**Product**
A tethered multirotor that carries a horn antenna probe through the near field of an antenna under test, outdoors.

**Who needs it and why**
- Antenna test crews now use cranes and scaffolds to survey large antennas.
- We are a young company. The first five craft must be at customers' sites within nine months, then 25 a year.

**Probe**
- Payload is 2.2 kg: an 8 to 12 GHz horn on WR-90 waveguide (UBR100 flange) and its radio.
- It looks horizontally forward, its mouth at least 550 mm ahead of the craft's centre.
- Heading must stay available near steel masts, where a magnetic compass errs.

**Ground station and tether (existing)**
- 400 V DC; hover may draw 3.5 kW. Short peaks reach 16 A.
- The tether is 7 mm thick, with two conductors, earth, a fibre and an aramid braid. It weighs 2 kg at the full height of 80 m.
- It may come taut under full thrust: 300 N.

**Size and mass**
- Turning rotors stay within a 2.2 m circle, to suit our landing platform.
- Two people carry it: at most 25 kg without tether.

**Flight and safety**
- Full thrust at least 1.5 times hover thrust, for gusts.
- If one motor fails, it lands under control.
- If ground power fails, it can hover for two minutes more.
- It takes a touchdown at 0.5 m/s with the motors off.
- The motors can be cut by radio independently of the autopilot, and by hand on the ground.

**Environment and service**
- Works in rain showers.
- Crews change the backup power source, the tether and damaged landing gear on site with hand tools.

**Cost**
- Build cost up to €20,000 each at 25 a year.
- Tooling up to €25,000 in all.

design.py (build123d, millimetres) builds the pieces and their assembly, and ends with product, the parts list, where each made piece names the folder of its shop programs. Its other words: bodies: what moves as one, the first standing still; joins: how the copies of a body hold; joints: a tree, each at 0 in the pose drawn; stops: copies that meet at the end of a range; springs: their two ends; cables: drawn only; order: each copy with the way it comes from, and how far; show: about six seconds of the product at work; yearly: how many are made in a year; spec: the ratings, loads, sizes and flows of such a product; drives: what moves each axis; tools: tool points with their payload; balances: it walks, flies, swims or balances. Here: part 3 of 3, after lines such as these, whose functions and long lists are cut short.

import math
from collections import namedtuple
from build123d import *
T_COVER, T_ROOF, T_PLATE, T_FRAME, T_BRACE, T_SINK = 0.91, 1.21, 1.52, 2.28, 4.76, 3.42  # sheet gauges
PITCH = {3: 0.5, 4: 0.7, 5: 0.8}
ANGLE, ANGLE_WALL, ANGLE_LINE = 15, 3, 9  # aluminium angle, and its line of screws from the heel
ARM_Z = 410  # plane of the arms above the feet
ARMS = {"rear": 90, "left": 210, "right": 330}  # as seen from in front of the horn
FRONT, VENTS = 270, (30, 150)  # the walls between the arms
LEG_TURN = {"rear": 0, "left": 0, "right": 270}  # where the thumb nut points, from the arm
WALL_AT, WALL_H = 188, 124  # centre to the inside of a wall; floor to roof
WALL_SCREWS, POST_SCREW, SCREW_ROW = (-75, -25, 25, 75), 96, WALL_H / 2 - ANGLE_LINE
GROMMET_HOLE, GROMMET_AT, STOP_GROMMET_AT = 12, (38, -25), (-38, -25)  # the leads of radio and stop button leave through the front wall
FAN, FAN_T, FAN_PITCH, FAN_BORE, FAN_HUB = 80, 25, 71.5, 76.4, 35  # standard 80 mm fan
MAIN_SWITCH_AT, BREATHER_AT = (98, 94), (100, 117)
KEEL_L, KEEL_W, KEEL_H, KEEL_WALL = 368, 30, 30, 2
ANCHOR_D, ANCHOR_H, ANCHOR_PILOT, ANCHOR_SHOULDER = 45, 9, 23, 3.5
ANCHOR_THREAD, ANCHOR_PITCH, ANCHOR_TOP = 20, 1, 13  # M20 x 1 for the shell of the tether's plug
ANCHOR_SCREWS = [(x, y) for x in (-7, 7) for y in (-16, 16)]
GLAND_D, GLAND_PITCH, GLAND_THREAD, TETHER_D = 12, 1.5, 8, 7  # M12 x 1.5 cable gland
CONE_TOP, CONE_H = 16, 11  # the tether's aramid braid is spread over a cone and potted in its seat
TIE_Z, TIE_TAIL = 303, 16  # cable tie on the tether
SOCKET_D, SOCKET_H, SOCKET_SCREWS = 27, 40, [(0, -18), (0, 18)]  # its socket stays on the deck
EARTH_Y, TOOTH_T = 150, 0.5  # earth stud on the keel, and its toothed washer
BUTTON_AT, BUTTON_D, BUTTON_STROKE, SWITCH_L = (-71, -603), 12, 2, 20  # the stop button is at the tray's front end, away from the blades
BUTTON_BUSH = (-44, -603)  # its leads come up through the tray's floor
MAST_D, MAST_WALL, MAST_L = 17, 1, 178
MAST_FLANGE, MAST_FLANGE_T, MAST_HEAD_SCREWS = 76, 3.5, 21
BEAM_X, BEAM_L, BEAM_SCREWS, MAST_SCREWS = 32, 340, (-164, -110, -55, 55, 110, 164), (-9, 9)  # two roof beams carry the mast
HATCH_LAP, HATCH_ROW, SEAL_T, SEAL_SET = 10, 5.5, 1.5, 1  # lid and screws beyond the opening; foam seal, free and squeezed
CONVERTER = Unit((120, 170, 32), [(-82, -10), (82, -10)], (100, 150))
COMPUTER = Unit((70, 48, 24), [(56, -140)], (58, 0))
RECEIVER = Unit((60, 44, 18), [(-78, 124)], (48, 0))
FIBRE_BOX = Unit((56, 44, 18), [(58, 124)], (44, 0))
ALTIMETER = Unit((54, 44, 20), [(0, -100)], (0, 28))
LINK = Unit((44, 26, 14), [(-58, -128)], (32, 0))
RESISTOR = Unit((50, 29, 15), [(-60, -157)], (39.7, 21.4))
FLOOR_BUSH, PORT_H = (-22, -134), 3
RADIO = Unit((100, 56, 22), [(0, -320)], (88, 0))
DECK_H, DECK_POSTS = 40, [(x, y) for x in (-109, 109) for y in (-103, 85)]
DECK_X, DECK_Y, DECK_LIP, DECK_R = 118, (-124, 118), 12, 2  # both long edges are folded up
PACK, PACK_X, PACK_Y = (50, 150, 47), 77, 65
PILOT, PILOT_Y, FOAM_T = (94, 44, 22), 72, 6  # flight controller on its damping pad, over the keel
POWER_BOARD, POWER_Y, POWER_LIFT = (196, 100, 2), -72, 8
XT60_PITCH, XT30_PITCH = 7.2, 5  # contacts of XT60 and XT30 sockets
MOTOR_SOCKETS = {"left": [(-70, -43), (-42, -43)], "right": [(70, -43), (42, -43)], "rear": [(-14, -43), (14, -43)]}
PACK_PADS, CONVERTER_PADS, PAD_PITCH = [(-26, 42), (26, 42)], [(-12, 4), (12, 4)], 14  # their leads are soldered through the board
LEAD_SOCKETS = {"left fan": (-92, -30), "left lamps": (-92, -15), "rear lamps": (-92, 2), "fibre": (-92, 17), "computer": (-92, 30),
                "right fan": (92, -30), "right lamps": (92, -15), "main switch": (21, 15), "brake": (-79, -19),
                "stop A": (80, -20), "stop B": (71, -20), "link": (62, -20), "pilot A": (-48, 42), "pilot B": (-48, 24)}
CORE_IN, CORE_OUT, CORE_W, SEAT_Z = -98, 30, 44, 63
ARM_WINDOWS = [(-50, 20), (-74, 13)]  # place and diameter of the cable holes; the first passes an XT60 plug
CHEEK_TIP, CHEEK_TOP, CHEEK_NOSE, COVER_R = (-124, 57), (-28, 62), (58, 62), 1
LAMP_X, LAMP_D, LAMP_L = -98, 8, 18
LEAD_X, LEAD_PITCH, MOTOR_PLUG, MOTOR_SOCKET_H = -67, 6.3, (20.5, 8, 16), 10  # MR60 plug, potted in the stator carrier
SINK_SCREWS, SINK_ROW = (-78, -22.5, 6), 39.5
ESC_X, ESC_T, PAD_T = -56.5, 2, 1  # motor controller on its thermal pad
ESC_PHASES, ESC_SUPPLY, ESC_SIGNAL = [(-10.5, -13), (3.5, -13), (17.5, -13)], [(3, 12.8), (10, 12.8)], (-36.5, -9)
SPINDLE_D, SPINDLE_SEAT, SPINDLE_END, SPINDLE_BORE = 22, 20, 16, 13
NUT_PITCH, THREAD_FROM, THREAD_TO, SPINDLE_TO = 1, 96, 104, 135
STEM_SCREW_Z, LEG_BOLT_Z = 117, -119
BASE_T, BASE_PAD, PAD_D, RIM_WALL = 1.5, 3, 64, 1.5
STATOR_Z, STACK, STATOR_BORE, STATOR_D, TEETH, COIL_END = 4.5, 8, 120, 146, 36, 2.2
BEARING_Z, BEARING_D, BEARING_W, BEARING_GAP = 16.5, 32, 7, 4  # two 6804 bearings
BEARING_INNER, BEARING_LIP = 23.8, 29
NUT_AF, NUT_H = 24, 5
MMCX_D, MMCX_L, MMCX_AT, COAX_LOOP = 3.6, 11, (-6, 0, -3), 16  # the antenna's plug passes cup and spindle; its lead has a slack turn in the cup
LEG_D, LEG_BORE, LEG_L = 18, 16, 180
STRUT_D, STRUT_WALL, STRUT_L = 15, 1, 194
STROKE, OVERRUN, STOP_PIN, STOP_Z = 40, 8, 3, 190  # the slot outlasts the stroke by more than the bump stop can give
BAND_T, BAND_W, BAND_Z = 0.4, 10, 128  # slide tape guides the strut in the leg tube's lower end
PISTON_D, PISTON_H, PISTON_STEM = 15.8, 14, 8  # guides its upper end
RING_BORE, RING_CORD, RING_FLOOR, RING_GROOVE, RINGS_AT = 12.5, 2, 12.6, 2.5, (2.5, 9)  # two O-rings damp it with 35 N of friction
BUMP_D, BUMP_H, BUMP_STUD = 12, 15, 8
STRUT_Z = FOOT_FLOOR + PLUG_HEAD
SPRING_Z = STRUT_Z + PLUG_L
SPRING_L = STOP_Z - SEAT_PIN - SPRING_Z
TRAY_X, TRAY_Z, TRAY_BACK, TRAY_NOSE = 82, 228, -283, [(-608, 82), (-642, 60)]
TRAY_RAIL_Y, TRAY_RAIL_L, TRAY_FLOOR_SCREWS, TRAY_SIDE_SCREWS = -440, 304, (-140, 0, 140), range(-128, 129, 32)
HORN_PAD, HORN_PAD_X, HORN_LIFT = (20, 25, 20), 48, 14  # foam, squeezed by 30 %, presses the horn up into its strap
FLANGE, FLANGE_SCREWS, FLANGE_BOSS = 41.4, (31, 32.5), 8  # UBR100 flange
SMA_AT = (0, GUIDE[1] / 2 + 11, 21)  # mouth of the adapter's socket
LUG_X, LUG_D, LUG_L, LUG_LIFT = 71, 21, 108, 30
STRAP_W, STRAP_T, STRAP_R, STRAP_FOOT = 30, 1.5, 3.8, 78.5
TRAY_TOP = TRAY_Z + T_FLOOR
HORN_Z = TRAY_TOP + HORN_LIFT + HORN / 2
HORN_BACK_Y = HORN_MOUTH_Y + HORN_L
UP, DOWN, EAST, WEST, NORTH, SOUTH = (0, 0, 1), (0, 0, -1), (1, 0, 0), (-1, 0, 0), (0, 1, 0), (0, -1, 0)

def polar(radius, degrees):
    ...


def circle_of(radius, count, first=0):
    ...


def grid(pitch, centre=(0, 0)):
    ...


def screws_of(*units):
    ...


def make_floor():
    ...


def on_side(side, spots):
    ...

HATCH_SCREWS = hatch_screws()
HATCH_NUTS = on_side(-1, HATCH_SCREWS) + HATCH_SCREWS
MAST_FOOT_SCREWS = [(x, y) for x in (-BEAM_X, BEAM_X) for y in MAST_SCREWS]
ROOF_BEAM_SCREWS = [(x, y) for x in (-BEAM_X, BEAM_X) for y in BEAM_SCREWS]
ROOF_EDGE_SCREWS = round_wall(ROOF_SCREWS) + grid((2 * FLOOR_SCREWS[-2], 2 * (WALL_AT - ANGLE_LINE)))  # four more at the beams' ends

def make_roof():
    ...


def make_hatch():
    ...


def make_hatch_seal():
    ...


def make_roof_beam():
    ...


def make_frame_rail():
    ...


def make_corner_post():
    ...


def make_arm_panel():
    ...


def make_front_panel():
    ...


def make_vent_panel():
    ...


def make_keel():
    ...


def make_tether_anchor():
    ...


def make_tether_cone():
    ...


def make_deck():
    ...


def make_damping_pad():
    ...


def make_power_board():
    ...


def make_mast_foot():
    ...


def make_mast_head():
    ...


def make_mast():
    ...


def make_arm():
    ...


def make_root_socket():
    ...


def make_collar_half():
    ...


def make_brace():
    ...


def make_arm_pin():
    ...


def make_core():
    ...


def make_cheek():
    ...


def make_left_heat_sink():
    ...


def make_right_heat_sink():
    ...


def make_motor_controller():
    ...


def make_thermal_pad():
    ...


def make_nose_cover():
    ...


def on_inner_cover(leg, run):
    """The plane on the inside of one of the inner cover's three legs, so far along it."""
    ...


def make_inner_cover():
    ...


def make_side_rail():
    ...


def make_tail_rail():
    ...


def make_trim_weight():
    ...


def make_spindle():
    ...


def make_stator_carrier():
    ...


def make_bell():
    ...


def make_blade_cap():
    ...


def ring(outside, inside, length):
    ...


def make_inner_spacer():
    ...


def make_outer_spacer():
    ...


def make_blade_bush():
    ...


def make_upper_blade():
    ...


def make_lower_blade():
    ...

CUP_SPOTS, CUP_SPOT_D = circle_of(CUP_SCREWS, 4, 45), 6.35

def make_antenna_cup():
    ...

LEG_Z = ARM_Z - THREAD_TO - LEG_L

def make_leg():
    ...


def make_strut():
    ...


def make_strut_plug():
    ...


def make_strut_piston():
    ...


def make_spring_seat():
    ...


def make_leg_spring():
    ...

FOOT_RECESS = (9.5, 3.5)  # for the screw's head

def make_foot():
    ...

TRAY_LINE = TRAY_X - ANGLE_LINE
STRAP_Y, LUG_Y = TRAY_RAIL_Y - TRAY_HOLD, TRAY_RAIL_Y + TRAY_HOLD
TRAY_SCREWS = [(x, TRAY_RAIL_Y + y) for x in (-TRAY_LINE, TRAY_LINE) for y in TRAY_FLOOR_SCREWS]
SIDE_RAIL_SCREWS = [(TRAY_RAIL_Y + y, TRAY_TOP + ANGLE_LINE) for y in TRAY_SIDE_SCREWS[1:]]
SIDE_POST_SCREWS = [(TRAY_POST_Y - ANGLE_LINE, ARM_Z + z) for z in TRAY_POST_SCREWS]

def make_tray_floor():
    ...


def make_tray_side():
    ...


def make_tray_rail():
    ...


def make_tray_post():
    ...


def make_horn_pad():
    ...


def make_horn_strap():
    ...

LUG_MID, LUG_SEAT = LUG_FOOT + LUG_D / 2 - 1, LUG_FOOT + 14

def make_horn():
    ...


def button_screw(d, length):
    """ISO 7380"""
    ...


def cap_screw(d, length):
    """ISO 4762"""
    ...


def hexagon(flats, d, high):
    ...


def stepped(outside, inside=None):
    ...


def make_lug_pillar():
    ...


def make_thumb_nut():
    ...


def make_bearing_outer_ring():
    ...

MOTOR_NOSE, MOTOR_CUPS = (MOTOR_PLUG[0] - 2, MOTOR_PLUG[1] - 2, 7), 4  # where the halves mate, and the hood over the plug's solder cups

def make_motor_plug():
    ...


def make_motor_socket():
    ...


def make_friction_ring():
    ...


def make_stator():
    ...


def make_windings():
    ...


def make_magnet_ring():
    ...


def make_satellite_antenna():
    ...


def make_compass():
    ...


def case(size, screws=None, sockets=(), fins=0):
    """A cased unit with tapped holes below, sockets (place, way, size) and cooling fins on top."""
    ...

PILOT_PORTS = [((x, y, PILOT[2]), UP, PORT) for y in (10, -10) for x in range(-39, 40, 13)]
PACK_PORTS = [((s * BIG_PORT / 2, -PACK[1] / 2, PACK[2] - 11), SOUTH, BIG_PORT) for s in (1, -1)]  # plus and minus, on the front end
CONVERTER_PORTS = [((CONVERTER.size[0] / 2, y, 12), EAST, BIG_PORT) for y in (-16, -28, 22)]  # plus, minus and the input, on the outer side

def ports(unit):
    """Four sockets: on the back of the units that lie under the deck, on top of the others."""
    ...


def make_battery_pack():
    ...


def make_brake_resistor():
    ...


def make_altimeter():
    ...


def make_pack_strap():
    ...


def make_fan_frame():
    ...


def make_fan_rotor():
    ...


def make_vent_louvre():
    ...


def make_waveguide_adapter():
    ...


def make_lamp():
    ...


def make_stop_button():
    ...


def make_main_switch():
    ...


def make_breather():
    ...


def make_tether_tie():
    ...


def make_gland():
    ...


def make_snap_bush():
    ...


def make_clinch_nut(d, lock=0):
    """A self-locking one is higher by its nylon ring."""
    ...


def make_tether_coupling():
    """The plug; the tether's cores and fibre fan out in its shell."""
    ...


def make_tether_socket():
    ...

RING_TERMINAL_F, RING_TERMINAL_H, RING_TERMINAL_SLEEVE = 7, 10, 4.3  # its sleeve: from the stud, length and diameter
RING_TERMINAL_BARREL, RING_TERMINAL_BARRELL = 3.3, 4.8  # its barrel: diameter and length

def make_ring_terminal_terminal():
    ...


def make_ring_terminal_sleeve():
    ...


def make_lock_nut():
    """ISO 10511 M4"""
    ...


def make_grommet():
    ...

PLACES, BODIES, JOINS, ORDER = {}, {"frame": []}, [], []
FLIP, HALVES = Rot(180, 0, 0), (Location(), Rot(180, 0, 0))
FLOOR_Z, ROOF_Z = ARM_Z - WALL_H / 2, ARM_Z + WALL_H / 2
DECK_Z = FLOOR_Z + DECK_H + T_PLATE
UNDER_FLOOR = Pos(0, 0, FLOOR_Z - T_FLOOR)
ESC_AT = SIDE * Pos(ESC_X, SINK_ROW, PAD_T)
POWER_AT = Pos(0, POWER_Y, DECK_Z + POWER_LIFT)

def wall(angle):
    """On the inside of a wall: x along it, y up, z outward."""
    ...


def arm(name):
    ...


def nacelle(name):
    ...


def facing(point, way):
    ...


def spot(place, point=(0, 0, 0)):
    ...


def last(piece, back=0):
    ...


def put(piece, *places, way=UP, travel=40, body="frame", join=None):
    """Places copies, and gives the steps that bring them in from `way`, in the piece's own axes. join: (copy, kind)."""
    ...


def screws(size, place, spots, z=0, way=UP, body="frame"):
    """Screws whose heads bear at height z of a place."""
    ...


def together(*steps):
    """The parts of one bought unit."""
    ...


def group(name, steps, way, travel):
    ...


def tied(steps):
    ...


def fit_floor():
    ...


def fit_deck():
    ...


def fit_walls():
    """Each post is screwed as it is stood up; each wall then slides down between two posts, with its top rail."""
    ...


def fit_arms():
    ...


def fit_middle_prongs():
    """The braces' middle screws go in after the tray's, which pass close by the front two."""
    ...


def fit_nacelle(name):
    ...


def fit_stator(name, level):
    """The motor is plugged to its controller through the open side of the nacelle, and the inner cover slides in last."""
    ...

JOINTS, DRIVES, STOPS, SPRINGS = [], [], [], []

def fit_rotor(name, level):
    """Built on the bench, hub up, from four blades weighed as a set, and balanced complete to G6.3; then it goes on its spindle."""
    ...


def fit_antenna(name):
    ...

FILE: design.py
def fit_leg(name):
    here, body = nacelle(name) * Pos(0, 0, -ARM_Z) * Rot(0, 0, LEG_TURN[name]), f"{name} strut"
    steps = put("Strut plug", here * Pos(0, 0, ARM_Z - SPINDLE_TO), way=DOWN, join=(last("Spindle"), "glue"))
    anvil, piston = last("Strut plug"), here * Pos(0, 0, STRUT_Z + STRUT_L)
    aside = put("Strut", here * Pos(0, 0, STRUT_Z), body=body) + put("Guide band", here * Pos(0, 0, BAND_Z), travel=90, body=body, join=(last("Strut"), "glue"))
    aside += put("Strut piston", piston, body=body, join=(last("Strut"), "glue"))
    for z in RINGS_AT:
        aside += put("Friction ring", piston * Pos(0, 0, z + RING_GROOVE / 2), travel=20, body=body)
    aside += put("Bump stop", piston * Pos(0, 0, PISTON_H), travel=12, body=body) + put("Leg", here * Pos(0, 0, LEG_Z), travel=120)
    aside += put("Spring seat", here * Pos(0, 0, SPRING_Z + SPRING_L), way=DOWN, travel=STRUT_L)
    aside += put("Stop pin", here * facing((-LEG_D / 2, 0, STOP_Z), EAST), travel=25, join=(last("Leg"), "press"))
    JOINS.append([last("Stop pin"), last("Spring seat"), "press"])
    aside += put("Leg spring", here * Pos(0, 0, SPRING_Z), way=DOWN, travel=STRUT_L)
    aside += put("Strut plug", here * Pos(0, 0, STRUT_Z), way=DOWN, body=body, join=(last("Strut"), "glue"))  # clamped against the spring until it has cured
    aside += put("Foot", here, way=DOWN, body=body) + screws("M4x16", here, [(0, 0)], FOOT_RECESS[1], DOWN, body)
    bolt = here * Pos(0, 0, ARM_Z + LEG_BOLT_Z)
    steps += group(f"{name} leg", aside, DOWN, 40) + put("Leg bolt", bolt * facing((-LEG_D / 2, 0, 0), WEST))
    JOINTS.append({"name": body, "type": "slide", "on": "frame", "moves": body, "at": spot(here, (0, 0, STOP_Z)), "axis": list(UP), "range": [0, STROKE]})
    STOPS.extend([{"joint": body, "at": 0, "between": [last("Strut"), last("Stop pin")]}, {"joint": body, "at": STROKE, "between": [last("Bump stop"), anvil]}])
    SPRINGS.append({"copy": last("Leg spring"), "from": ["frame", spot(here, (0, 0, SPRING_Z + SPRING_L))], "to": [body, spot(here, (0, 0, SPRING_Z))]})
    return steps + put("Thumb nut", bolt * facing((LEG_D / 2, 0, 0), EAST), travel=15)


def fit_tray():
    top, under = Pos(0, 0, TRAY_TOP), Pos(0, 0, TRAY_Z)
    horn = Pos(0, HORN_BACK_Y, HORN_Z) * Rot(90, 0, 0)
    steps = []
    for turn in (0, 180):
        here = wall(FRONT) * Rot(0, 0, turn) * Pos(0, 0, T_COVER)
        steps += put("Tray post", here * Pos(TRAY_X, 0) * Rot(0, 0, 90))
        steps += screws("M3x8", here, [(WALL_SCREWS[-1], y) for y in (-SCREW_ROW, SCREW_ROW)], ANGLE_WALL)
    aside = put("Tray floor", under * Pos(0, TRAY_RAIL_Y))
    aside += put("Tray rail", *[top * Pos(s * TRAY_X, TRAY_RAIL_Y) * Rot(0, 0, s * 90) for s in (-1, 1)])
    aside += put("Radio", top * Pos(*RADIO.at[0])) + screws("M3x6", under, TRAY_SCREWS + screws_of(RADIO), way=DOWN)
    button = top * Pos(*BUTTON_AT)
    aside += put("Snap bush", under * Pos(*BUTTON_BUSH), way=DOWN, join=(last("Tray floor"), "press"))
    aside += together(put("Stop switch", button), put("Stop button", button * Pos(0, 0, BUTTON_STROKE), body="stop button"))
    aside += put("Switch nut", under * Pos(*BUTTON_AT) * FLIP)
    JOINTS.append({"name": "stop button", "type": "slide", "on": "frame", "moves": "stop button", "at": spot(button), "axis": list(DOWN),
                   "range": [0, BUTTON_STROKE], "holds_by": [last("Stop button"), last("Stop switch")]})
    aside += put("Horn pad", *[top * Pos(x, STRAP_Y) for x in (-HORN_PAD_X, HORN_PAD_X)], join=(last("Tray floor"), "glue"))
    aside += put("Lug pillar", *[top * Pos(x, LUG_Y, ANGLE_WALL) for x in (-TRAY_LINE, TRAY_LINE)])
    feed = put("Horn", horn)
    feed += put("Horn insert", *[horn * Pos(*at) * FLIP for at in grid(FLANGE_SCREWS)], join=(last("Horn"), "press"))  # set in hot
    feed += put("Waveguide adapter", horn * Rot(0, 180, 0)) + screws("M4x10", horn, grid(FLANGE_SCREWS), -4, DOWN)
    aside += group("horn", feed, UP, 60)
    aside += put("Lug screw", *[Pos(x, LUG_Y, HORN_Z + LUG_SEAT) for x in (-TRAY_LINE, TRAY_LINE)], travel=30)
    aside += put("Horn strap", top * Pos(0, STRAP_Y, ANGLE_WALL), travel=140) + screws("M3x6", top, [(-TRAY_LINE, STRAP_Y), (TRAY_LINE, STRAP_Y)], ANGLE_WALL + STRAP_T)
    for s, x in ((-1, -TRAY_X - T_FRAME), (1, TRAY_X)):
        aside += put("Tray side", Plane.YZ.offset(x).location * Pos(TRAY_RAIL_Y, TRAY_Z), way=(0, 0, s))
        aside += screws("M3x6", Plane.YZ.location, SIDE_RAIL_SCREWS, s * (TRAY_X + T_FRAME), (0, 0, s))
    steps += group("tray", aside, SOUTH, 60)
    for s in (-1, 1):
        steps += screws("M3x6", Plane.YZ.location, SIDE_POST_SCREWS, s * (TRAY_X + T_FRAME), (0, 0, s))
    return steps


MAST_Z = ROOF_Z + T_ROOF + MAST_FLANGE_T

COMPASS_Z = MAST_Z + MAST_L + 3


def fit_roof():
    under, top, head = Pos(0, 0, ROOF_Z), Pos(0, 0, ROOF_Z + T_ROOF), Pos(0, 0, COMPASS_Z) * FLIP
    aside = put("Roof", under) + put("Locking nut M3", *[under * Pos(*at) * FLIP for at in HATCH_NUTS], travel=5, join=(last("Roof"), "press"))
    aside += put("Roof beam", *[under * Pos(s * (BEAM_X - ANGLE_LINE), 0) * Rot(0, 0, s * 90) * FLIP for s in (-1, 1)]) + screws("M3x5", top, ROOF_BEAM_SCREWS)
    aside += put("Mast foot", top) + screws("M3x8", top, MAST_FOOT_SCREWS, MAST_FLANGE_T)
    aside += put("Snap bush", under, way=DOWN, join=(last("Mast foot"), "press"))
    aside += put("Mast", Pos(0, 0, MAST_Z), join=(last("Mast foot"), "glue")) + put("Mast head", head, way=DOWN, join=(last("Mast"), "glue"))
    aside += put("Compass", Pos(0, 0, COMPASS_Z)) + screws("M3x8", head, circle_of(MAST_HEAD_SCREWS, 3), 3)
    return group("roof", aside, UP, 40) + screws("M3x5", top, ROOF_EDGE_SCREWS)


def fit_hatches():
    """Lid and seal are turned over for the left side."""
    steps, roof = [], Pos(0, 0, ROOF_Z + T_ROOF)
    for side in (-1, 1):
        def lying(z, t):
            return roof * Pos(0, 0, z + t / 2) * Rot(0, 90 - 90 * side, 0) * Pos(0, 0, -t / 2)

        aside = put("Hatch", lying(SEAL_SET, T_COVER))
        aside += put("Hatch seal", lying(SEAL_SET - SEAL_T, SEAL_T), way=(0, 0, -side), travel=10, join=(last("Hatch"), "glue"))
        steps += group(f"hatch {side}", aside, UP, 20) + screws("M3x8", roof, on_side(side, HATCH_SCREWS), SEAL_SET + T_COVER)
    return steps


def fit_tether():
    """Its end goes on and comes off from below: the anchor's pilot leads the plug into the socket, and its screws hold it there."""
    under = UNDER_FLOOR
    aside = put("Tether anchor", under) + put("Tether gland", under * Pos(0, 0, -ANCHOR_H) * FLIP)
    aside += put("Tether cone", under * Pos(0, 0, ANCHOR_TOP - CONE_H), join=(last("Tether anchor"), "glue"))
    aside += put("Tether coupling", under * Pos(0, 0, ANCHOR_SHOULDER), travel=15)
    steps = group("tether", aside, DOWN, 70) + screws("M4x20", under, ANCHOR_SCREWS, -ANCHOR_H, DOWN)
    return steps + tied(put("Tether tie", Pos(0, 0, TIE_Z)))


ORDER += fit_floor() + fit_deck() + fit_walls() + fit_arms()
for which in ARMS:
    ORDER += fit_nacelle(which)
    for storey in ("upper", "lower"):
        ORDER += fit_stator(which, storey) + fit_rotor(which, storey)
    ORDER += fit_antenna(which) + fit_leg(which)
ORDER += fit_tray() + fit_middle_prongs() + fit_roof() + fit_hatches() + fit_tether()

# ================================================================ cables
POLES_OF, EARTH, GREY_LEAD, COAX = ("red rubber", "black rubber"), "green rubber", "dark grey rubber", "#8a6a48 plastic"
HEAVY, POWER, PHASE, CORE_D, MAINS = 4.5, 3.5, 2.5, 1.2, 5  # wires of 10, 14, 16 and 22 AWG, and sheathed 3 x 1 mm2 for 400 V
DATA, THIN, COAX_D = 3, 2, 2.5  # screened leads
POWER_LANE, THIN_LANE, COAX_LANE, LANE_Y = 7.5, 13, (8, 7), 2  # in an arm, clear of its pin
LOOM_R, RISER_Y, LOOM_Z = 172, 172, ARM_Z + 22  # the leads rise from an arm's root or the back wall, and cross under the roof beams
PACK_LANE, PACK_FRONT, PACK_BACK = 45, -62, 150  # they go round the packs and their plugs, which stay clear under the hatches
PILOT_LANE, MOTOR_LANE, SIDE_LANE = 36, 26, 174  # beside the flight controller, and outside the converters' plugs
TETHER_END, SOCKET_TOP = spot(UNDER_FLOOR)[2] + ANCHOR_TOP, DECK_Z + SOCKET_H
CABLES = []


def lead(d, finish, *points, bend=3.1):
    """Straight runs, joined by bends of so many diameters' radius."""
    points = [Vector(point) for point in points]
    ways = [(b - a).normalized() for a, b in zip(points, points[1:])]
    through = [(points[0], ways[0])]
    for corner, a, b in zip(points[1:], ways, ways[1:]):
        back = bend * d * math.tan(math.radians(a.get_angle(b)) / 2)
        through += [(corner - a * back, a), (corner + b * back, b)]
    CABLES.append({"d": d, "finish": finish,
                   "through": [["frame", [round(v, 2) for v in at], [round(v, 4) for v in way]] for at, way in through + [(points[-1], ways[-1])]]})


def pair(*points):
    """Two thin cores side by side."""
    for finish, side in zip(POLES_OF, (1, -1)):
        lead(CORE_D, finish, *[Vector(point) + Vector(1, 1, 1) * side * 0.4 * CORE_D for point in points])


def port(piece, sockets, k, copy=0):
    at, way, _ = sockets[k]
    return spot(PLACES[piece][copy], Vector(at) + Vector(way) * PORT_H)


def down_to(end, level):
    """From the loom into a socket that faces up."""
    return [(end[0], end[1], LOOM_Z + level), end]


def to_board(at, level, pole=None, pitch=XT60_PITCH):
    """Into the power board; a pair of contacts has its plus (pole 0) toward +x."""
    return down_to(spot(POWER_AT, (at[0] + (0 if pole is None else (0.5 - pole) * pitch), at[1], POWER_BOARD[2])), level)


def to_pilot(k, level, from_front=True):
    """Along one side of the flight controller, and into a socket on that side."""
    end = port("Flight controller", PILOT_PORTS, k)
    return [(math.copysign(PILOT_LANE, end[0]), y, LOOM_Z + level) for y in [PACK_FRONT] * from_front + [end[1]]] + down_to(end, level)


def to_computer(k, level):
    return down_to(port("Computer", ports(COMPUTER), k), level)


def to_back(piece, unit, k, level, from_front=True):
    """Between the packs and down the back wall into a unit under the deck."""
    x, y, z = port(piece, ports(unit), k)
    lane = [(math.copysign(PACK_LANE, x), at, LOOM_Z + level) for at in [PACK_FRONT] * from_front + [PACK_BACK]]
    return [*lane, (x, RISER_Y, LOOM_Z + level), (x, RISER_Y, z), (x, y, z)]


def wire_arm(name):
    rear = name == "rear"
    for k, half in enumerate(HALVES):
        tip, root = nacelle(name) * half, arm(name) * half

        def from_pad(pad, y):
            x, z = ESC_X + pad[0], SINK_ROW + pad[1]
            return [spot(tip * ESC_AT, (*pad, ESC_T)), spot(tip, (x, y, z))]

        def along_arm(x, y, z, spread, level):
            return [spot(tip, (x, y, z)), spot(root, (LOOM_R, y, z)), (*spot(root, (LOOM_R - 35, spread * y, 0))[:2], LOOM_Z + level)]

        for pole, (pad, y) in enumerate(zip(ESC_SUPPLY, (LANE_Y, -LANE_Y))):
            level, socket = 8 - 4 * k, MOTOR_SOCKETS[name][k]
            lane = [(math.copysign(MOTOR_LANE - 4 * pole, socket[0]), at, LOOM_Z + level) for at in (PACK_BACK - 40, PACK_FRONT)] * rear
            lead(POWER, POLES_OF[pole], *from_pad(pad, y), *along_arm(ESC_X + pad[0], y, POWER_LANE, 1, level), *lane, *to_board(socket, level, pole))
        plug_top = SEAT_Z + BASE_T
        for pad, y, turn in zip(ESC_PHASES, (LEAD_PITCH, 0, -LEAD_PITCH), (LEAD_PITCH, 10, -LEAD_PITCH)):
            across = [spot(tip, (LEAD_X, y, SINK_ROW + pad[1]))] if ESC_X + pad[0] > LEAD_X else []
            lead(PHASE, POLES_OF[1], *from_pad(pad, turn), *across, spot(tip, (LEAD_X, y, plug_top - MOTOR_PLUG[2] - MOTOR_SOCKET_H)))
            lead(PHASE, POLES_OF[1], spot(tip, (LEAD_X, y, plug_top - MOTOR_CUPS)), spot(tip, (LEAD_X, y, SEAT_Z + STATOR_Z - COIL_END)))
        hole, z = ARM_WINDOWS[1][0], SINK_ROW + ESC_SIGNAL[1]
        lead(THIN, "white plastic", *from_pad(ESC_SIGNAL, LANE_Y), spot(tip, (hole, LANE_Y, z)), *along_arm(hole, LANE_Y, THIN_LANE, 5, 13),
             *to_pilot({"left": (0, 1), "right": (7, 8), "rear": (5, 12)}[name][k], 13, not rear))
        lamp = tip * on_inner_cover(2, LAMP_X - CHEEK_TIP[0]).location * Pos(0, 0, T_COVER - LAMP_L)
        x, y = LEAD_SOCKETS[f"{name} lamps"]
        round_pack = [(-PACK_LANE, at, LOOM_Z + 16) for at in (PACK_BACK - 30, PACK_FRONT)] * rear
        pair(spot(lamp), spot(lamp, (0, 0, -14)), spot(tip, (hole, -LANE_Y, z - 3)), *along_arm(hole, -LANE_Y, THIN_LANE, 7, 16),
             *round_pack, *to_board((x, y + 5 * k - 2.5), 16))
    here, (y, z), level = nacelle(name), COAX_LANE, 18
    r, (start, _, drop) = COAX_LOOP, MMCX_AT
    slack = [(start + MMCX_L, 0, drop), (r, 0, drop), (r, r, drop - 1), (-r, r, drop - 2), (-r, -r, drop - 3), (0, -r, drop - 5), (0, 0, drop - 8)]
    lead(COAX_D, COAX, *[spot(PLACES["Satellite antenna"][list(ARMS).index(name)], at) for at in slack],
         *[spot(here, at) for at in ((0, 0, -1), (-28, 0, -1), (-46, y, z))], spot(arm(name), (LOOM_R, y, z)),
         (*spot(arm(name), (LOOM_R - 35, 20, 0))[:2], LOOM_Z + level), *to_back("Satellite receiver", RECEIVER, {"left": 0, "right": 2, "rear": 3}[name], level, not rear))


def wire_supply():
    lead(TETHER_D, "white plastic", (0, 0, TETHER_END), (0, 0, TETHER_D / 2), (*polar(950, 111), TETHER_D / 2), bend=10)
    lead(THIN, "yellow plastic", *down_to((0, 8, SOCKET_TOP), 11)[::-1], (PACK_LANE, 8, LOOM_Z + 11), *to_back("Fibre converter", FIBRE_BOX, 3, 11, False))
    end = spot(PLACES["Earth terminal"][0], (RING_TERMINAL_F + 4, 0, RING_TERMINAL_BARREL / 2))
    behind = DECK_Y[1] + 8
    lead(THIN, EARTH, *down_to((0, -8, SOCKET_TOP), 20)[::-1], (0, behind, LOOM_Z + 20), (0, behind, end[2]), end)
    between, low = PACK_Y - PACK[1] / 2 - 6, DECK_Z + DECK_LIP + 6  # the 400 V leads pass between board and packs, under the packs' plugs
    for copy, side in enumerate((-1, 1)):
        x, y, z = port("Converter", CONVERTER_PORTS, 2, copy)
        lead(MAINS, "orange rubber", *down_to((5 * side, 0, SOCKET_TOP), 15)[::-1], (side * PILOT_LANE, between, LOOM_Z + 15), (side * PILOT_LANE, between, low),
             (side * SIDE_LANE, between, low), (side * SIDE_LANE, y, z), (x, y, z))
        for pole, finish in enumerate(POLES_OF):
            x, y, z = port("Converter", CONVERTER_PORTS, pole, copy)
            over = (side * (SIDE_LANE - 45), PACK_FRONT - 6 - 6 * pole, LOOM_Z)
            lead(HEAVY, finish, (x, y, z), (side * SIDE_LANE, y, z), (side * SIDE_LANE, y, LOOM_Z), over, *to_board(CONVERTER_PADS[copy], 0, pole, -side * PAD_PITCH))
            x, y, z = port("Battery pack", PACK_PORTS, pole, copy)
            lead(HEAVY, finish, (x, y, z), (x, PACK_FRONT + 4, z), *to_board(PACK_PADS[copy], 4 + 5 * pole, pole, PAD_PITCH))
    x, y = MAIN_SWITCH_AT
    z = FLOOR_Z + KEEL_H
    pair(spot(PLACES["Main switch"][0], (0, 0, -SWITCH_L)), (x, y, z), (PACK_LANE, behind, z), (PACK_LANE, behind, LOOM_Z + 20), (PACK_LANE, PACK_FRONT, LOOM_Z + 20),
         *to_board(LEAD_SOCKETS["main switch"], 20))
    for pole, side in enumerate((1, -1)):
        x, y, z = spot(PLACES["Brake resistor"][0], (side * RESISTOR.size[0] / 2, 0, RESISTOR.size[2] / 2))
        lead(PHASE, POLES_OF[pole], (x, y, z), (x + 11 * side, y, z), (x + 11 * side, y, LOOM_Z + 19), *to_board(grid((0, XT30_PITCH), LEAD_SOCKETS["brake"])[pole], 19))


def wire_avionics():
    for name, angle in zip(("right fan", "left fan"), VENTS):
        fan = spot(wall(angle), (0, FAN / 2, -FAN_T / 2))
        pair(*down_to(fan, 23)[::-1], (fan[0], PACK_FRONT, LOOM_Z + 23), *to_board(LEAD_SOCKETS[name], 23))
    for name, s in (("stop A", 2), ("stop B", -2)):  # up through the tray's floor, under the horn, past the radio and through the front wall
        x, y, z = BUTTON_AT[0], BUTTON_AT[1] + s, TRAY_TOP - SWITCH_L
        level, wall_x, wall_z = TRAY_TOP + 10 - s, STOP_GROMMET_AT[0] + s, ARM_Z + STOP_GROMMET_AT[1] - s
        pair((x, y, z), (x, y, z - 6), (BUTTON_BUSH[0], y, z - 6), (BUTTON_BUSH[0], y, level), (s - 26, -465, level), (s - 58, -365, level), (s - 58, -285, level),
             (wall_x, -30 - WALL_AT, wall_z), (wall_x, 16 - WALL_AT, wall_z), (s, -161, wall_z), (s, -161, LOOM_Z + 14), *to_board(LEAD_SOCKETS[name], 14))
    lead(DATA, GREY_LEAD, (0, 0, COMPASS_Z), (0, 0, LOOM_Z + 23), *to_pilot(13, 23, False)[1:])
    (x, y), z = FLOOR_BUSH, spot(UNDER_FLOOR)[2] - 11
    lead(DATA, GREY_LEAD, (x + 1.5, ALTIMETER.at[0][1] - ALTIMETER.size[1] / 2, z), (x + 1.5, y, z), (x + 1.5, y, LOOM_Z), *to_pilot(2, 0))
    for at, way_on in ((y + 1.3, to_pilot(9, 2)), (y - 1.3, to_board(LEAD_SOCKETS["link"], 2))):
        lead(THIN, GREY_LEAD, (LINK.at[0][0] + LINK.size[0] / 2, at, z), (x - 1.5, at, z), (x - 1.5, at, LOOM_Z + 2), *way_on)
    lead(DATA, GREY_LEAD, *to_back("Satellite receiver", RECEIVER, 1, 21, False)[::-1], *to_pilot(6, 21, False)[1:])
    for name, k in (("pilot A", 4), ("pilot B", 3)):
        lead(DATA, POLES_OF[0], *to_board(LEAD_SOCKETS[name], 20)[::-1], *to_pilot(k, 20, False))
    lead(DATA, GREY_LEAD, *to_computer(1, 0)[::-1], *to_pilot(10, 0))
    pair(*to_board(LEAD_SOCKETS["computer"], 22)[::-1], *to_computer(2, 22))
    pair(*to_board(LEAD_SOCKETS["fibre"], 23)[::-1], *to_back("Fibre converter", FIBRE_BOX, 2, 23))
    lead(DATA, "blue plastic", *to_back("Fibre converter", FIBRE_BOX, 1, 7)[::-1], *to_computer(3, 7))
    through, z = GROMMET_AT[0], ARM_Z + GROMMET_AT[1]

    def to_radio(k, x):
        end = port("Radio", ports(RADIO), k)
        return [(x, -30 - WALL_AT, z), (end[0], end[1] + 30, end[2] + 15), (end[0], end[1], end[2] + 15), end]

    x, y, _ = port("Computer", ports(COMPUTER), 0)
    lead(DATA, POLES_OF[1], port("Computer", ports(COMPUTER), 0), (x, y, z), (through + 1.7, y - 25, z), *to_radio(2, through + 1.7))
    down = (through - 10, DECK_Y[0] - 8)
    lead(COAX_D, POLES_OF[1], *to_back("Fibre converter", FIBRE_BOX, 0, 3)[::-1], (*down, LOOM_Z + 3), (*down, z), (through - 1.7, y - 25, z), *to_radio(1, through - 1.7))
    x, y, z = spot(PLACES["Waveguide adapter"][0], SMA_AT)
    end = port("Radio", ports(RADIO), 3)
    lead(COAX_D, COAX, (x, y, z), (x, y, z + 12), (end[0], end[1], z + 12), end)


for which in ARMS:
    wire_arm(which)
wire_supply()
wire_avionics()


def copies(piece, shape):
    return [place * shape for place in PLACES[piece]]


if __name__ == "__main__":
    assembly = Compound(children=[
        *copies("Floor", make_floor()),  # Floor
        *copies("Roof", make_roof()),  # Roof
        *copies("Roof beam", make_roof_beam()),  # Roof beam
        *copies("Hatch", make_hatch()),  # Hatch
        *copies("Hatch seal", make_hatch_seal()),  # Hatch seal
        *copies("Frame rail", make_frame_rail()),  # Frame rail
        *copies("Corner post", make_corner_post()),  # Corner post
        *copies("Arm panel", make_arm_panel()),  # Arm panel
        *copies("Front panel", make_front_panel()),  # Front panel
        *copies("Vent panel", make_vent_panel()),  # Vent panel
        *copies("Keel", make_keel()),  # Keel
        *copies("Tether anchor", make_tether_anchor()),  # Tether anchor
        *copies("Tether cone", make_tether_cone()),  # Tether cone
        *copies("Deck", make_deck()),  # Deck
        *copies("Mast foot", make_mast_foot()),  # Mast foot
        *copies("Mast", make_mast()),  # Mast
        *copies("Mast head", make_mast_head()),  # Mast head
        *copies("Arm", make_arm()),  # Arm
        *copies("Root socket", make_root_socket()),  # Root socket
        *copies("Collar half", make_collar_half()),  # Collar half
        *copies("Brace", make_brace()),  # Brace
        *copies("Core", make_core()),  # Core
        *copies("Cheek", make_cheek()),  # Cheek
        *copies("Left heat sink", make_left_heat_sink()),  # Left heat sink
        *copies("Right heat sink", make_right_heat_sink()),  # Right heat sink
        *copies("Nose cover", make_nose_cover()),  # Nose cover
        *copies("Inner cover", make_inner_cover()),  # Inner cover
        *copies("Side rail", make_side_rail()),  # Side rail
        *copies("Tail rail", make_tail_rail()),  # Tail rail
        *copies("Stator carrier", make_stator_carrier()),  # Stator carrier
        *copies("Bell", make_bell()),  # Bell
        *copies("Blade cap", make_blade_cap()),  # Blade cap
        *copies("Blade bush", make_blade_bush()),  # Blade bush
        *copies("Inner spacer", make_inner_spacer()),  # Inner spacer
        *copies("Outer spacer", make_outer_spacer()),  # Outer spacer
        *copies("Leg", make_leg()),  # Leg
        *copies("Strut", make_strut()),  # Strut
        *copies("Strut plug", make_strut_plug()),  # Strut plug
        *copies("Strut piston", make_strut_piston()),  # Strut piston
        *copies("Spring seat", make_spring_seat()),  # Spring seat
        *copies("Tray floor", make_tray_floor()),  # Tray floor
        *copies("Tray side", make_tray_side()),  # Tray side
        *copies("Tray rail", make_tray_rail()),  # Tray rail
        *copies("Tray post", make_tray_post()),  # Tray post
        *copies("Horn strap", make_horn_strap()),  # Horn strap
        *copies("Spindle", make_spindle()),  # Spindle
        *copies("Arm pin", make_arm_pin()),  # Arm pin
        *copies("Trim weight", make_trim_weight()),  # Trim weight
        *copies("Upper blade", make_upper_blade()),  # Upper blade
        *copies("Lower blade", make_lower_blade()),  # Lower blade
        *copies("Antenna cup", make_antenna_cup()),  # Antenna cup
        *copies("Foot", make_foot()),  # Foot
        *copies("Horn pad", make_horn_pad()),  # Horn pad
        *copies("Leg spring", make_leg_spring()),  # Leg spring
        *copies("Thermal pad", make_thermal_pad()),  # Thermal pad
        *copies("Damping pad", make_damping_pad()),  # Damping pad
        *copies("Motor controller", make_motor_controller()),  # Motor controller
        *copies("Power board", make_power_board()),  # Power board
        *copies("Horn", make_horn()),  # Horn
        *copies("Stator", make_stator()),  # Stator
        *copies("Windings", make_windings()),  # Windings
        *copies("Magnet ring", make_magnet_ring()),  # Magnet ring
        *copies("Bearing inner ring", ring(BEARING_INNER, SPINDLE_SEAT, BEARING_W)),  # Bearing inner ring
        *copies("Bearing outer ring", make_bearing_outer_ring()),  # Bearing outer ring
        *copies("Motor plug", make_motor_plug()),  # Motor plug
        *copies("Motor socket", make_motor_socket()),  # Motor socket
        *copies("Locknut", hexagon(NUT_AF, SPINDLE_SEAT, NUT_H)),  # Locknut
        *copies("Satellite antenna", make_satellite_antenna()),  # Satellite antenna
        *copies("Antenna plug", stepped([(MMCX_D, 0), (MMCX_D, MMCX_L - 4), (MMCX_D - 0.4, MMCX_L)])),  # Antenna plug
        *copies("Compass", make_compass()),  # Compass
        *copies("Converter", case(CONVERTER.size, CONVERTER.screws, CONVERTER_PORTS, fins=22)),  # Converter
        *copies("Battery pack", make_battery_pack()),  # Battery pack
        *copies("Pack strap", make_pack_strap()),  # Pack strap
        *copies("Flight controller", case(PILOT, sockets=PILOT_PORTS)),  # Flight controller
        *copies("Computer", case(COMPUTER.size, COMPUTER.screws, ports(COMPUTER))),  # Computer
        *copies("Satellite receiver", case(RECEIVER.size, RECEIVER.screws, ports(RECEIVER))),  # Satellite receiver
        *copies("Fibre converter", case(FIBRE_BOX.size, FIBRE_BOX.screws, ports(FIBRE_BOX))),  # Fibre converter
        *copies("Altimeter", make_altimeter()),  # Altimeter
        *copies("Link receiver", case(LINK.size, LINK.screws)),  # Link receiver
        *copies("Brake resistor", make_brake_resistor()),  # Brake resistor
        *copies("Radio", case(RADIO.size, RADIO.screws, ports(RADIO))),  # Radio
        *copies("Waveguide adapter", make_waveguide_adapter()),  # Waveguide adapter
        *copies("Fan frame", make_fan_frame()),  # Fan frame
        *copies("Fan rotor", make_fan_rotor()),  # Fan rotor
        *copies("Vent louvre", make_vent_louvre()),  # Vent louvre
        *copies("Fan screw", button_screw(5, 16)),  # Fan screw
        *copies("White lamp", make_lamp()),  # White lamp
        *copies("Green lamp", make_lamp()),  # Green lamp
        *copies("Red lamp", make_lamp()),  # Red lamp
        *copies("Lamp nut", hexagon(10, LAMP_D, 2)),  # Lamp nut
        *copies("Stop switch", make_stop_button()),  # Stop switch
        *copies("Stop button", stepped([(10, 0), (10, 14), (8, 15)])),  # Stop button
        *copies("Main switch", make_main_switch()),  # Main switch
        *copies("Breather", make_breather()),  # Breather
        *copies("Switch nut", hexagon(14, BUTTON_D, 3)),  # Switch nut
        *copies("Tether gland", make_gland()),  # Tether gland
        *copies("Tether coupling", make_tether_coupling()),  # Tether coupling
        *copies("Tether socket", make_tether_socket()),  # Tether socket
        *copies("Tether tie", make_tether_tie()),  # Tether tie
        *copies("Toothed washer", ring(8, 4.3, TOOTH_T)),  # Toothed washer
        *copies("Earth terminal", make_ring_terminal_terminal()),  # Earth terminal
        *copies("Terminal sleeve", make_ring_terminal_sleeve()),  # Terminal sleeve
        *copies("Earth nut", make_lock_nut()),  # Earth nut
        *copies("Grommet", make_grommet()),  # Grommet
        *copies("Snap bush", make_snap_bush()),  # Snap bush
        *copies("Clinch nut M3", make_clinch_nut(3)),  # Clinch nut M3
        *copies("Clinch nut M4", make_clinch_nut(4)),  # Clinch nut M4
        *copies("Locking nut M3", make_clinch_nut(3, 2.5)),  # Locking nut M3
        *copies("Locking nut M4", make_clinch_nut(4, 3)),  # Locking nut M4
        *copies("Deck pillar", hexagon(7, 4, DECK_H)),  # Deck pillar
        *copies("Keel pillar", hexagon(7, 4, DECK_H - KEEL_WALL)),  # Keel pillar
        *copies("Board pillar", hexagon(5.5, 3, POWER_LIFT)),  # Board pillar
        *copies("Lug pillar", make_lug_pillar()),  # Lug pillar
        *copies("Horn insert", stepped([(5, -6), (5, 0)], [(4, -6), (4, 0)])),  # Horn insert
        *copies("Cup insert", stepped([(4, -3), (4, 0)], [(3, -3), (3, 0)])),  # Cup insert
        *copies("Stop pin", ring(STOP_PIN, 1.8, LEG_D)),  # Stop pin
        *copies("Guide band", ring(STRUT_D + 2 * BAND_T, STRUT_D, BAND_W)),  # Guide band
        *copies("Friction ring", make_friction_ring()),  # Friction ring
        *copies("Bump stop", stepped([(4, -BUMP_STUD), (4, 0), (BUMP_D, 0), (BUMP_D, BUMP_H - 1), (BUMP_D - 2, BUMP_H)])),  # Bump stop
        *copies("Thumb nut", make_thumb_nut()),  # Thumb nut
        *copies("Leg bolt", cap_screw(4, 25)),  # Leg bolt
        *copies("Pinch screw", cap_screw(3, 20)),  # Pinch screw
        *copies("Lug screw", cap_screw(3, 20)),  # Lug screw
        *copies("Screw M3x5", button_screw(3, 5)),  # Screw M3x5
        *copies("Screw M3x6", button_screw(3, 6)),  # Screw M3x6
        *copies("Screw M3x8", button_screw(3, 8)),  # Screw M3x8
        *copies("Screw M3x12", button_screw(3, 12)),  # Screw M3x12
        *copies("Screw M4x6", button_screw(4, 6)),  # Screw M4x6
        *copies("Screw M4x8", button_screw(4, 8)),  # Screw M4x8
        *copies("Screw M4x10", button_screw(4, 10)),  # Screw M4x10
        *copies("Screw M4x12", button_screw(4, 12)),  # Screw M4x12
        *copies("Screw M4x16", button_screw(4, 16)),  # Screw M4x16
        *copies("Screw M4x20", button_screw(4, 20)),  # Screw M4x20
        *copies("Screw M5x10", button_screw(5, 10)),  # Screw M5x10
        *copies("Screw M5x12", button_screw(5, 12)),  # Screw M5x12
        *copies("Screw M5x16", button_screw(5, 16)),  # Screw M5x16
    ])

SHEET, BAR = "aluminium 5052-H32", "aluminium 6061-T6"  # for covers and bends; for bar, tube and plates that carry load
BLACK, GREY, PALE, BARE = "#17161a anodised", "#3a3632 anodised", "#dcd8d0 anodised", "aluminium"
MOTOR = "frameless brushless outrunner motor 146 x 8, 80 KV, 48 V, 3 N m, 1 kW"
FAN_NAME, LAMP_NAME = "axial fan 80 x 80 x 25, 12 V, 64 m3/h", "navigation lamp for an 8 mm hole, LED, 12 V 0.5 W, "
TERMINAL = "crimp ring terminal M4, red, 0.5-1.5 mm2"
SWITCH_NAME = "sealed panel push button 12 mm, latching, raised, two normally closed contacts, 2 A"
MR60 = "MR60 keyed three-pole plug and socket, 30 A, 60 A peak"
HYBRID = "keyed blind-mate hybrid connector, 2 poles and earth 600 V 20 A, one fibre: "


def made(name, material, finish, **more):
    return {name: {"folder": name.lower().replace(" ", "_"), "material": material, "finish": finish, **more}}


def bought(name, grams, finish, **more):
    return {"bought": name, "grams": grams, "finish": finish, **more}


def thread(d, pitch, start, end, male=False, at=(0, 0)):
    return {"male": male, "d": d, "pitch": pitch, "from": [*at, start], "to": [*at, end]}


def tapped(spots, depth):
    return [thread(3, PITCH[3], 0, depth, at=at) for at in spots]


PIECES = {
    **made("Floor", BAR, BLACK),
    **made("Roof", BAR, BLACK),
    **made("Roof beam", BAR, BLACK),
    **made("Hatch", SHEET, BLACK),
    **made("Hatch seal", "foam", "black rubber"),
    **made("Frame rail", BAR, BLACK),
    **made("Corner post", SHEET, PALE),
    **made("Arm panel", SHEET, BLACK),
    **made("Front panel", SHEET, BLACK),
    **made("Vent panel", SHEET, BLACK),
    **made("Keel", BAR, BLACK),
    **made("Tether anchor", BAR, BLACK),
    **made("Tether cone", BAR, PALE),
    **made("Deck", SHEET, BLACK),
    **made("Mast foot", BAR, BLACK),
    **made("Mast", BAR, BLACK),
    **made("Mast head", BAR, BLACK),
    **made("Arm", "structural steel S355", "#17161a zinc flake"),
    **made("Root socket", BAR, BLACK),
    **made("Collar half", BAR, PALE),
    **made("Brace", BAR, BLACK),
    **made("Core", BAR, BLACK),
    **made("Cheek", BAR, BLACK),
    **made("Left heat sink", BAR, PALE),
    **made("Right heat sink", BAR, PALE),
    **made("Nose cover", SHEET, BLACK),
    **made("Inner cover", SHEET, BLACK),
    **made("Side rail", BAR, BLACK),
    **made("Tail rail", BAR, BLACK),
    **made("Stator carrier", BAR, BLACK),
    **made("Bell", BAR, BLACK),
    **made("Blade cap", BAR, BLACK),
    **made("Blade bush", "aluminium 7075-T6", BARE),
    **made("Inner spacer", BAR, BARE),
    **made("Outer spacer", BAR, BARE),
    **made("Leg", BAR, BLACK),
    **made("Strut", BAR, BLACK),
    **made("Strut plug", BAR, BARE),
    **made("Strut piston", BAR, GREY),
    **made("Spring seat", BAR, BARE),
    **made("Tray floor", SHEET, BLACK),
    **made("Tray side", BAR, GREY),
    **made("Tray rail", BAR, BLACK),
    **made("Tray post", BAR, BLACK),
    **made("Horn strap", SHEET, GREY),
    **made("Spindle", "aluminium 7075-T6", BLACK),
    **made("Arm pin", "aluminium 7075-T6", BARE),
    **made("Trim weight", BAR, PALE),
    **made("Upper blade", "PA6-GF30", "#2c2c32 plastic"),
    **made("Lower blade", "PA6-GF30", "#2c2c32 plastic"),
    **made("Antenna cup", "acetal (POM)", "black plastic"),
    **made("Foot", "HDPE", "black plastic"),
    **made("Horn pad", "foam", "dark grey rubber"),
    **made("Leg spring", "spring steel", "zinc steel"),
    **made("Thermal pad", "silicone", "grey rubber"),
    **made("Damping pad", "foam", "dark grey rubber"),
    **made("Motor controller", "FR4", "green plastic"),
    **made("Power board", "FR4", "green plastic"),
    **made("Horn", "ABS", "#f6c23c paint"),
    "Stator": bought(MOTOR, 198, "steel", material="laminated silicon steel"),
    "Windings": bought(MOTOR, 110, "copper", material="enamelled copper"),
    "Magnet ring": bought(MOTOR, 130, "nickel", material="steel ring with neodymium magnets"),
    "Bearing inner ring": {"bought": "BEARING 6804"},
    "Bearing outer ring": {"bought": "BEARING 6804"},
    "Motor plug": bought(MR60, 4, "yellow plastic"),
    "Motor socket": bought(MR60, 4, "yellow plastic"),
    "Locknut": bought("hex lock nut M20x1, 24 across flats, 5 high", 7.3, "stainless steel", material="stainless steel", threads=[thread(SPINDLE_SEAT, NUT_PITCH, 0, NUT_H)]),
    "Satellite antenna": bought("multi-band GNSS antenna with radome, 66 x 23, active, 5 V, MMCX socket", 110, "white plastic", threads=tapped(CUP_SPOTS, 6)),
    "Antenna plug": bought("MMCX straight crimp plug for RG316", 0.6, "brass", material="brass"),
    "Compass": bought("compass, 55 x 9, 5 V, CAN", 28, "black plastic", threads=tapped(circle_of(MAST_HEAD_SCREWS, 3), 6)),
    "Converter": bought("isolated DC converter with heat sink, input fuse and adjustable input current limit, 400 V to 48 V, 3 kW, 97%, load sharing, 120 A output socket", 900, "aluminium", threads=tapped(grid(CONVERTER.screws), 7)),
    "Battery pack": bought("lithium polymer pack 6S, 22.2 V, 5.6 Ah, 30 C, hard case with handle, 150 A anti-spark socket, with balancer, protection and thermistor", 770, "blue plastic"),
    "Pack strap": bought("hook-and-loop battery strap 16 x 250", 5, "black fabric", material="fabric"),
    "Flight controller": bought("flight controller with inertial sensors, barometer and two power inputs, 5 V 3 W", 80, "orange plastic"),
    "Computer": bought("companion computer in shielded case, 12 V 8 W", 130, BLACK, threads=tapped(grid(COMPUTER.screws), 7)),

    "Satellite receiver": bought("RTK receiver for three GNSS antennas in shielded case, 5 V 2 W", 90, "aluminium", threads=tapped(grid(RECEIVER.screws), 7)),
    "Fibre converter": bought("Ethernet and reference clock to fibre converter, 12 V 3 W", 80, "aluminium", threads=tapped(grid(FIBRE_BOX.screws), 7)),
    "Altimeter": bought("laser altimeter 100 m, 5 V 1 W", 55, "black plastic", threads=tapped(grid(ALTIMETER.screws), 7)),
    "Link receiver": bought("868 MHz control receiver with built-in antenna and flight-termination output, 5 V 0.5 W", 18, "black plastic", threads=tapped(grid(LINK.screws), 7)),
    "Brake resistor": bought("aluminium-housed wirewound resistor 3.3 ohm, 50 W, 1,250 W for 1 s", 32, "aluminium"),
    "Radio": bought("two-channel software radio with 8 to 12 GHz front end, 5 V 4 W", 220, BLACK, threads=tapped(grid(RADIO.screws), 7)),
    "Waveguide adapter": bought("WR-90 waveguide to SMA adapter, UBR100 flange", 35, BLACK, material="aluminium"),
    "Fan frame": bought(FAN_NAME, 43.5, "black plastic", material="pbt, glass-filled"),
    "Fan rotor": bought(FAN_NAME, 30, "dark grey plastic", material="pbt, glass-filled, on a steel ring magnet"),
    "Vent louvre": bought("rain louvre with filter mat for an 80 mm fan", 22, "black plastic", material="ABS"),
    "Fan screw": bought("self-tapping fan screw 5 x 16", 2.6, "blackened steel", material="steel", threads=[thread(5, -1.6, 0, -16, True)]),
    "White lamp": bought(LAMP_NAME + "white", 4.2, "white plastic", threads=[thread(LAMP_D, 0.75, 0, -16, True)]),
    "Green lamp": bought(LAMP_NAME + "green", 4.2, "green plastic", threads=[thread(LAMP_D, 0.75, 0, -16, True)]),
    "Red lamp": bought(LAMP_NAME + "red", 4.2, "red plastic", threads=[thread(LAMP_D, 0.75, 0, -16, True)]),
    "Lamp nut": bought("panel nut M8x0.75", 0.6, "nickel", material="brass", threads=[thread(LAMP_D, 0.75, 0, 2)]),
    "Stop switch": bought(SWITCH_NAME, 7, "stainless steel", threads=[thread(BUTTON_D, 0.75, 0, -12, True)]),
    "Stop button": bought(SWITCH_NAME, 1, "red plastic"),
    "Main switch": bought("sealed panel push button 12 mm, latching, flush, 2 A", 7, "stainless steel", threads=[thread(BUTTON_D, 0.75, 0, -12, True)]),
    "Breather": bought("vent and drain plug M12x0.75", 3, "stainless steel", threads=[thread(BUTTON_D, 0.75, 0, -7, True)]),
    "Switch nut": bought("panel nut M12x0.75", 1.1, "nickel", material="brass", threads=[thread(BUTTON_D, 0.75, 0, 3)]),
    "Tether gland": {"bought": "GLAND M12", "finish": "black plastic"},
    "Tether coupling": bought(HYBRID + "cable plug, M20 x 1 shell", 40, "nickel", threads=[thread(ANCHOR_THREAD, ANCHOR_PITCH, 0, ANCHOR_TOP - ANCHOR_SHOULDER + 1)]),
    "Tether socket": bought(HYBRID + "floating panel socket, touch-proof", 42, "nickel"),
    "Tether tie": bought("cable tie 2.5 x 100", 0.2, "white plastic", material="PA6", flexible=True),
    "Toothed washer": bought("serrated lock washer DIN 6798 A 4.3", 0.15, "stainless steel", material="stainless steel"),
    "Earth terminal": bought(TERMINAL, 0.56, "tin", material="copper, tinned"),
    "Terminal sleeve": bought(TERMINAL, 0.08, "red plastic", material="pvc"),
    "Earth nut": {"bought": "ISO10511 M4", "finish": "stainless steel"},
    "Grommet": bought("EPDM lead grommet, 8 mm bore, for a 12 mm hole in 0.9 mm sheet", 0.7, "black rubber", material="rubber"),
    "Snap bush": bought("open nylon snap bush for a 10 mm hole, 7.6 mm bore", 0.3, "black plastic", material="PA6"),
    "Clinch nut M3": {"bought": "CLINCH M3"},
    "Clinch nut M4": {"bought": "CLINCH M4"},
    "Locking nut M3": bought("self-locking clinch nut M3 with nylon ring, 4 high", 0.8, "zinc steel", material="steel", threads=[thread(3, PITCH[3], -0.9, 4)]),
    "Locking nut M4": bought("self-locking clinch nut M4 with nylon ring, 5 high", 1.4, "zinc steel", material="steel", threads=[thread(4, PITCH[4], -0.9, 5)]),
    "Deck pillar": bought("hexagon standoff M4 x 40, female-female, 7 across flats, aluminium", 3.3, "aluminium", material="aluminium", threads=[thread(4, 0.7, 0, DECK_H)]),
    "Keel pillar": bought("hexagon standoff M4 x 38, female-female, 7 across flats, aluminium", 3.1, "aluminium", material="aluminium",
                          threads=[thread(4, 0.7, 0, DECK_H - KEEL_WALL)]),
    "Board pillar": bought("brass board standoff M3 x 8, tapped through, 5.5 across flats", 1.3, "brass", material="brass", threads=[thread(3, 0.5, 0, POWER_LIFT)]),
    "Lug pillar": bought("hexagon standoff M3 x 30, male-female, 5.5 across flats, brass", 6.4, "nickel", material="brass",
                         threads=[thread(3, 0.5, 0, -4.5, True), thread(3, 0.5, LUG_LIFT, LUG_LIFT - 9)]),
    "Horn insert": {"bought": "INSERT M4x6"},
    "Cup insert": {"bought": "INSERT M3x3"},
    "Stop pin": bought("slotted spring pin ISO 8752 3 x 18, heavy duty", 0.6, "blackened steel", material="spring steel"),
    "Guide band": bought("self-adhesive nylon slide tape 10 x 0.4", 0.2, "white plastic", material="PA66"),
    "Friction ring": {"bought": "ORING 12.5x2"},
    "Bump stop": bought("rubber buffer 12 x 15 with M4 x 8 stud, 55 Shore A", 3.2, "black rubber", material="rubber", threads=[thread(4, 0.7, 0, -BUMP_STUD, True)]),
    "Thumb nut": bought("knurled thumb nut M4 with nylon locking ring, 13 x 6.5, aluminium", 1.6, "red paint", material="aluminium", threads=[thread(4, 0.7, 0, 6.5)]),
    "Leg bolt": {"bought": "ISO4762 M4x25", "finish": "blackened steel"},
    "Pinch screw": {"bought": "ISO4762 M3x20", "finish": "stainless steel"},
    "Lug screw": {"bought": "ISO4762 M3x20", "finish": "stainless steel"},
    **{name: {"bought": name.replace("Screw", "ISO7380"), "finish": "stainless steel"} for name in PLACES if name.startswith("Screw")},
}
ROTORS = [drive["joint"] for drive in DRIVES]

product = {
    "name": "Tethered Y6 antenna-measuring multirotor",
    "yearly": 25,
    "pieces": PIECES,
    "bodies": BODIES,
    # Screws and the bearings' locknuts go in with medium thread locker, which no join names; those of hatches and anchor have self-locking nuts instead
    "joins": JOINS,
    "joints": JOINTS,
    "stops": STOPS,
    "springs": SPRINGS,
    # With payload and hanging tether the craft weighs 25 kg, and each front nacelle bears 91 N. Its two rotors give that at 1,800 rpm with
    # 2.6 N m each, and full thrust at 2,350 rpm with 4.4 N m: they turn slower than the arms' first mode at any thrust.
    "drives": DRIVES,
    "tools": [{"on": "Tray floor-1", "at": [0, STRAP_Y, HORN_Z], "payload_kg": 2.2}],
    "balances": True,
    # Rails. 400 V DC, 9 A in hover, 15 A at most, as each converter is set to 7.5 A: the tether's two cores, through plug and socket and a sheathed lead to each converter and its fuse.
    #   Its earth core goes to both converters and to the stud on the keel. Contactor and insulation monitor are in the ground station.
    #   48 V, 70 A in hover, 112 A at most: the converters, each by a 10 AWG pair that is soldered into the power board.
    #   44 V, 150 A at most: both packs in series, by 10 AWG pairs, with a 125 A fuse between them on the power board. Behind its main switch
    #   and ideal diode they add to the converters up to 155 A, or give 180 Wh for three minutes of hover. The board floats them at 47.4 V from the tether,
    #   and the flight controller reads their voltage and the converters'. The main switch under the floor parts them from all loads.
    #   Motor bus, 48 V: switched on the power board, with a 40 A fuse for each motor. Above 52.7 V a chopper burns the rotors' energy in the brake resistor.
    #   12 V, 3 A, and twice 5 V, 2 A: the board's three step-down converters, each fused. No part on the bus is rated under 65 V.
    # Each motor: three 16 AWG phase leads, 25 A rated and 42 A peak, by a plug to the sensorless motor controller behind its heat sink, which limits the current.
    # Each motor controller: a 14 AWG pair from the motor bus, 26 A at full thrust and 40 A peak, and a signal lead from the flight controller.
    # The leads of an arm run in a braided sleeve, their ends on the motor controllers are fixed with silicone, and the loom is laced
    # Stops. In flight the link receiver opens the motor bus switch by a wire of its own, whatever the flight controller does. The button on the tray opens it
    #   for work on the ground; it has two contacts on two latched leads, so that one broken lead stops nothing, and is reported.
    # Fans, lamps, computer and fibre converter: 12 V, each by two cores. Flight controller: both 5 V rails, by two leads of one pin-out.
    # Compass, altimeter and satellite receiver: 5 V and data from the flight controller; each antenna by a plugged coaxial lead to the receiver.
    # Radio: 5 V and data from the computer, its clock from the fibre converter, the horn by a coaxial lead.
    "cables": CABLES,
    "order": ORDER,
    "show": [{"move": {**{name: 180 for name in ROTORS}, **{f"{name} strut": 25 for name in ARMS}}, "seconds": 1.2},
             {"move": {**{name: 900 for name in ROTORS}, **{f"{name} strut": 0 for name in ARMS}}, "seconds": 1.5, "steady": True},
             {"move": {name: 3780 for name in ROTORS}, "seconds": 3.3, "steady": True}],
    # The mass is an estimate for the craft in carbon laminate, without its 2 kg of hanging tether; in metal it weighs 20.7 kg.
    "spec": {"grams": 18000, "volts": 400, "watts": 3500,
             "loads": [{"on": "Tether anchor-1", "newtons": 300, "way": list(DOWN)},  # the tether comes taut under full thrust
                       {"on": "Core-1", "newtons": 165, "way": list(UP)},  # peak thrust of one nacelle
                       {"on": "Tray floor-1", "newtons": 45, "way": list(DOWN)}]},  # the payload in a 2 g pull-up
}
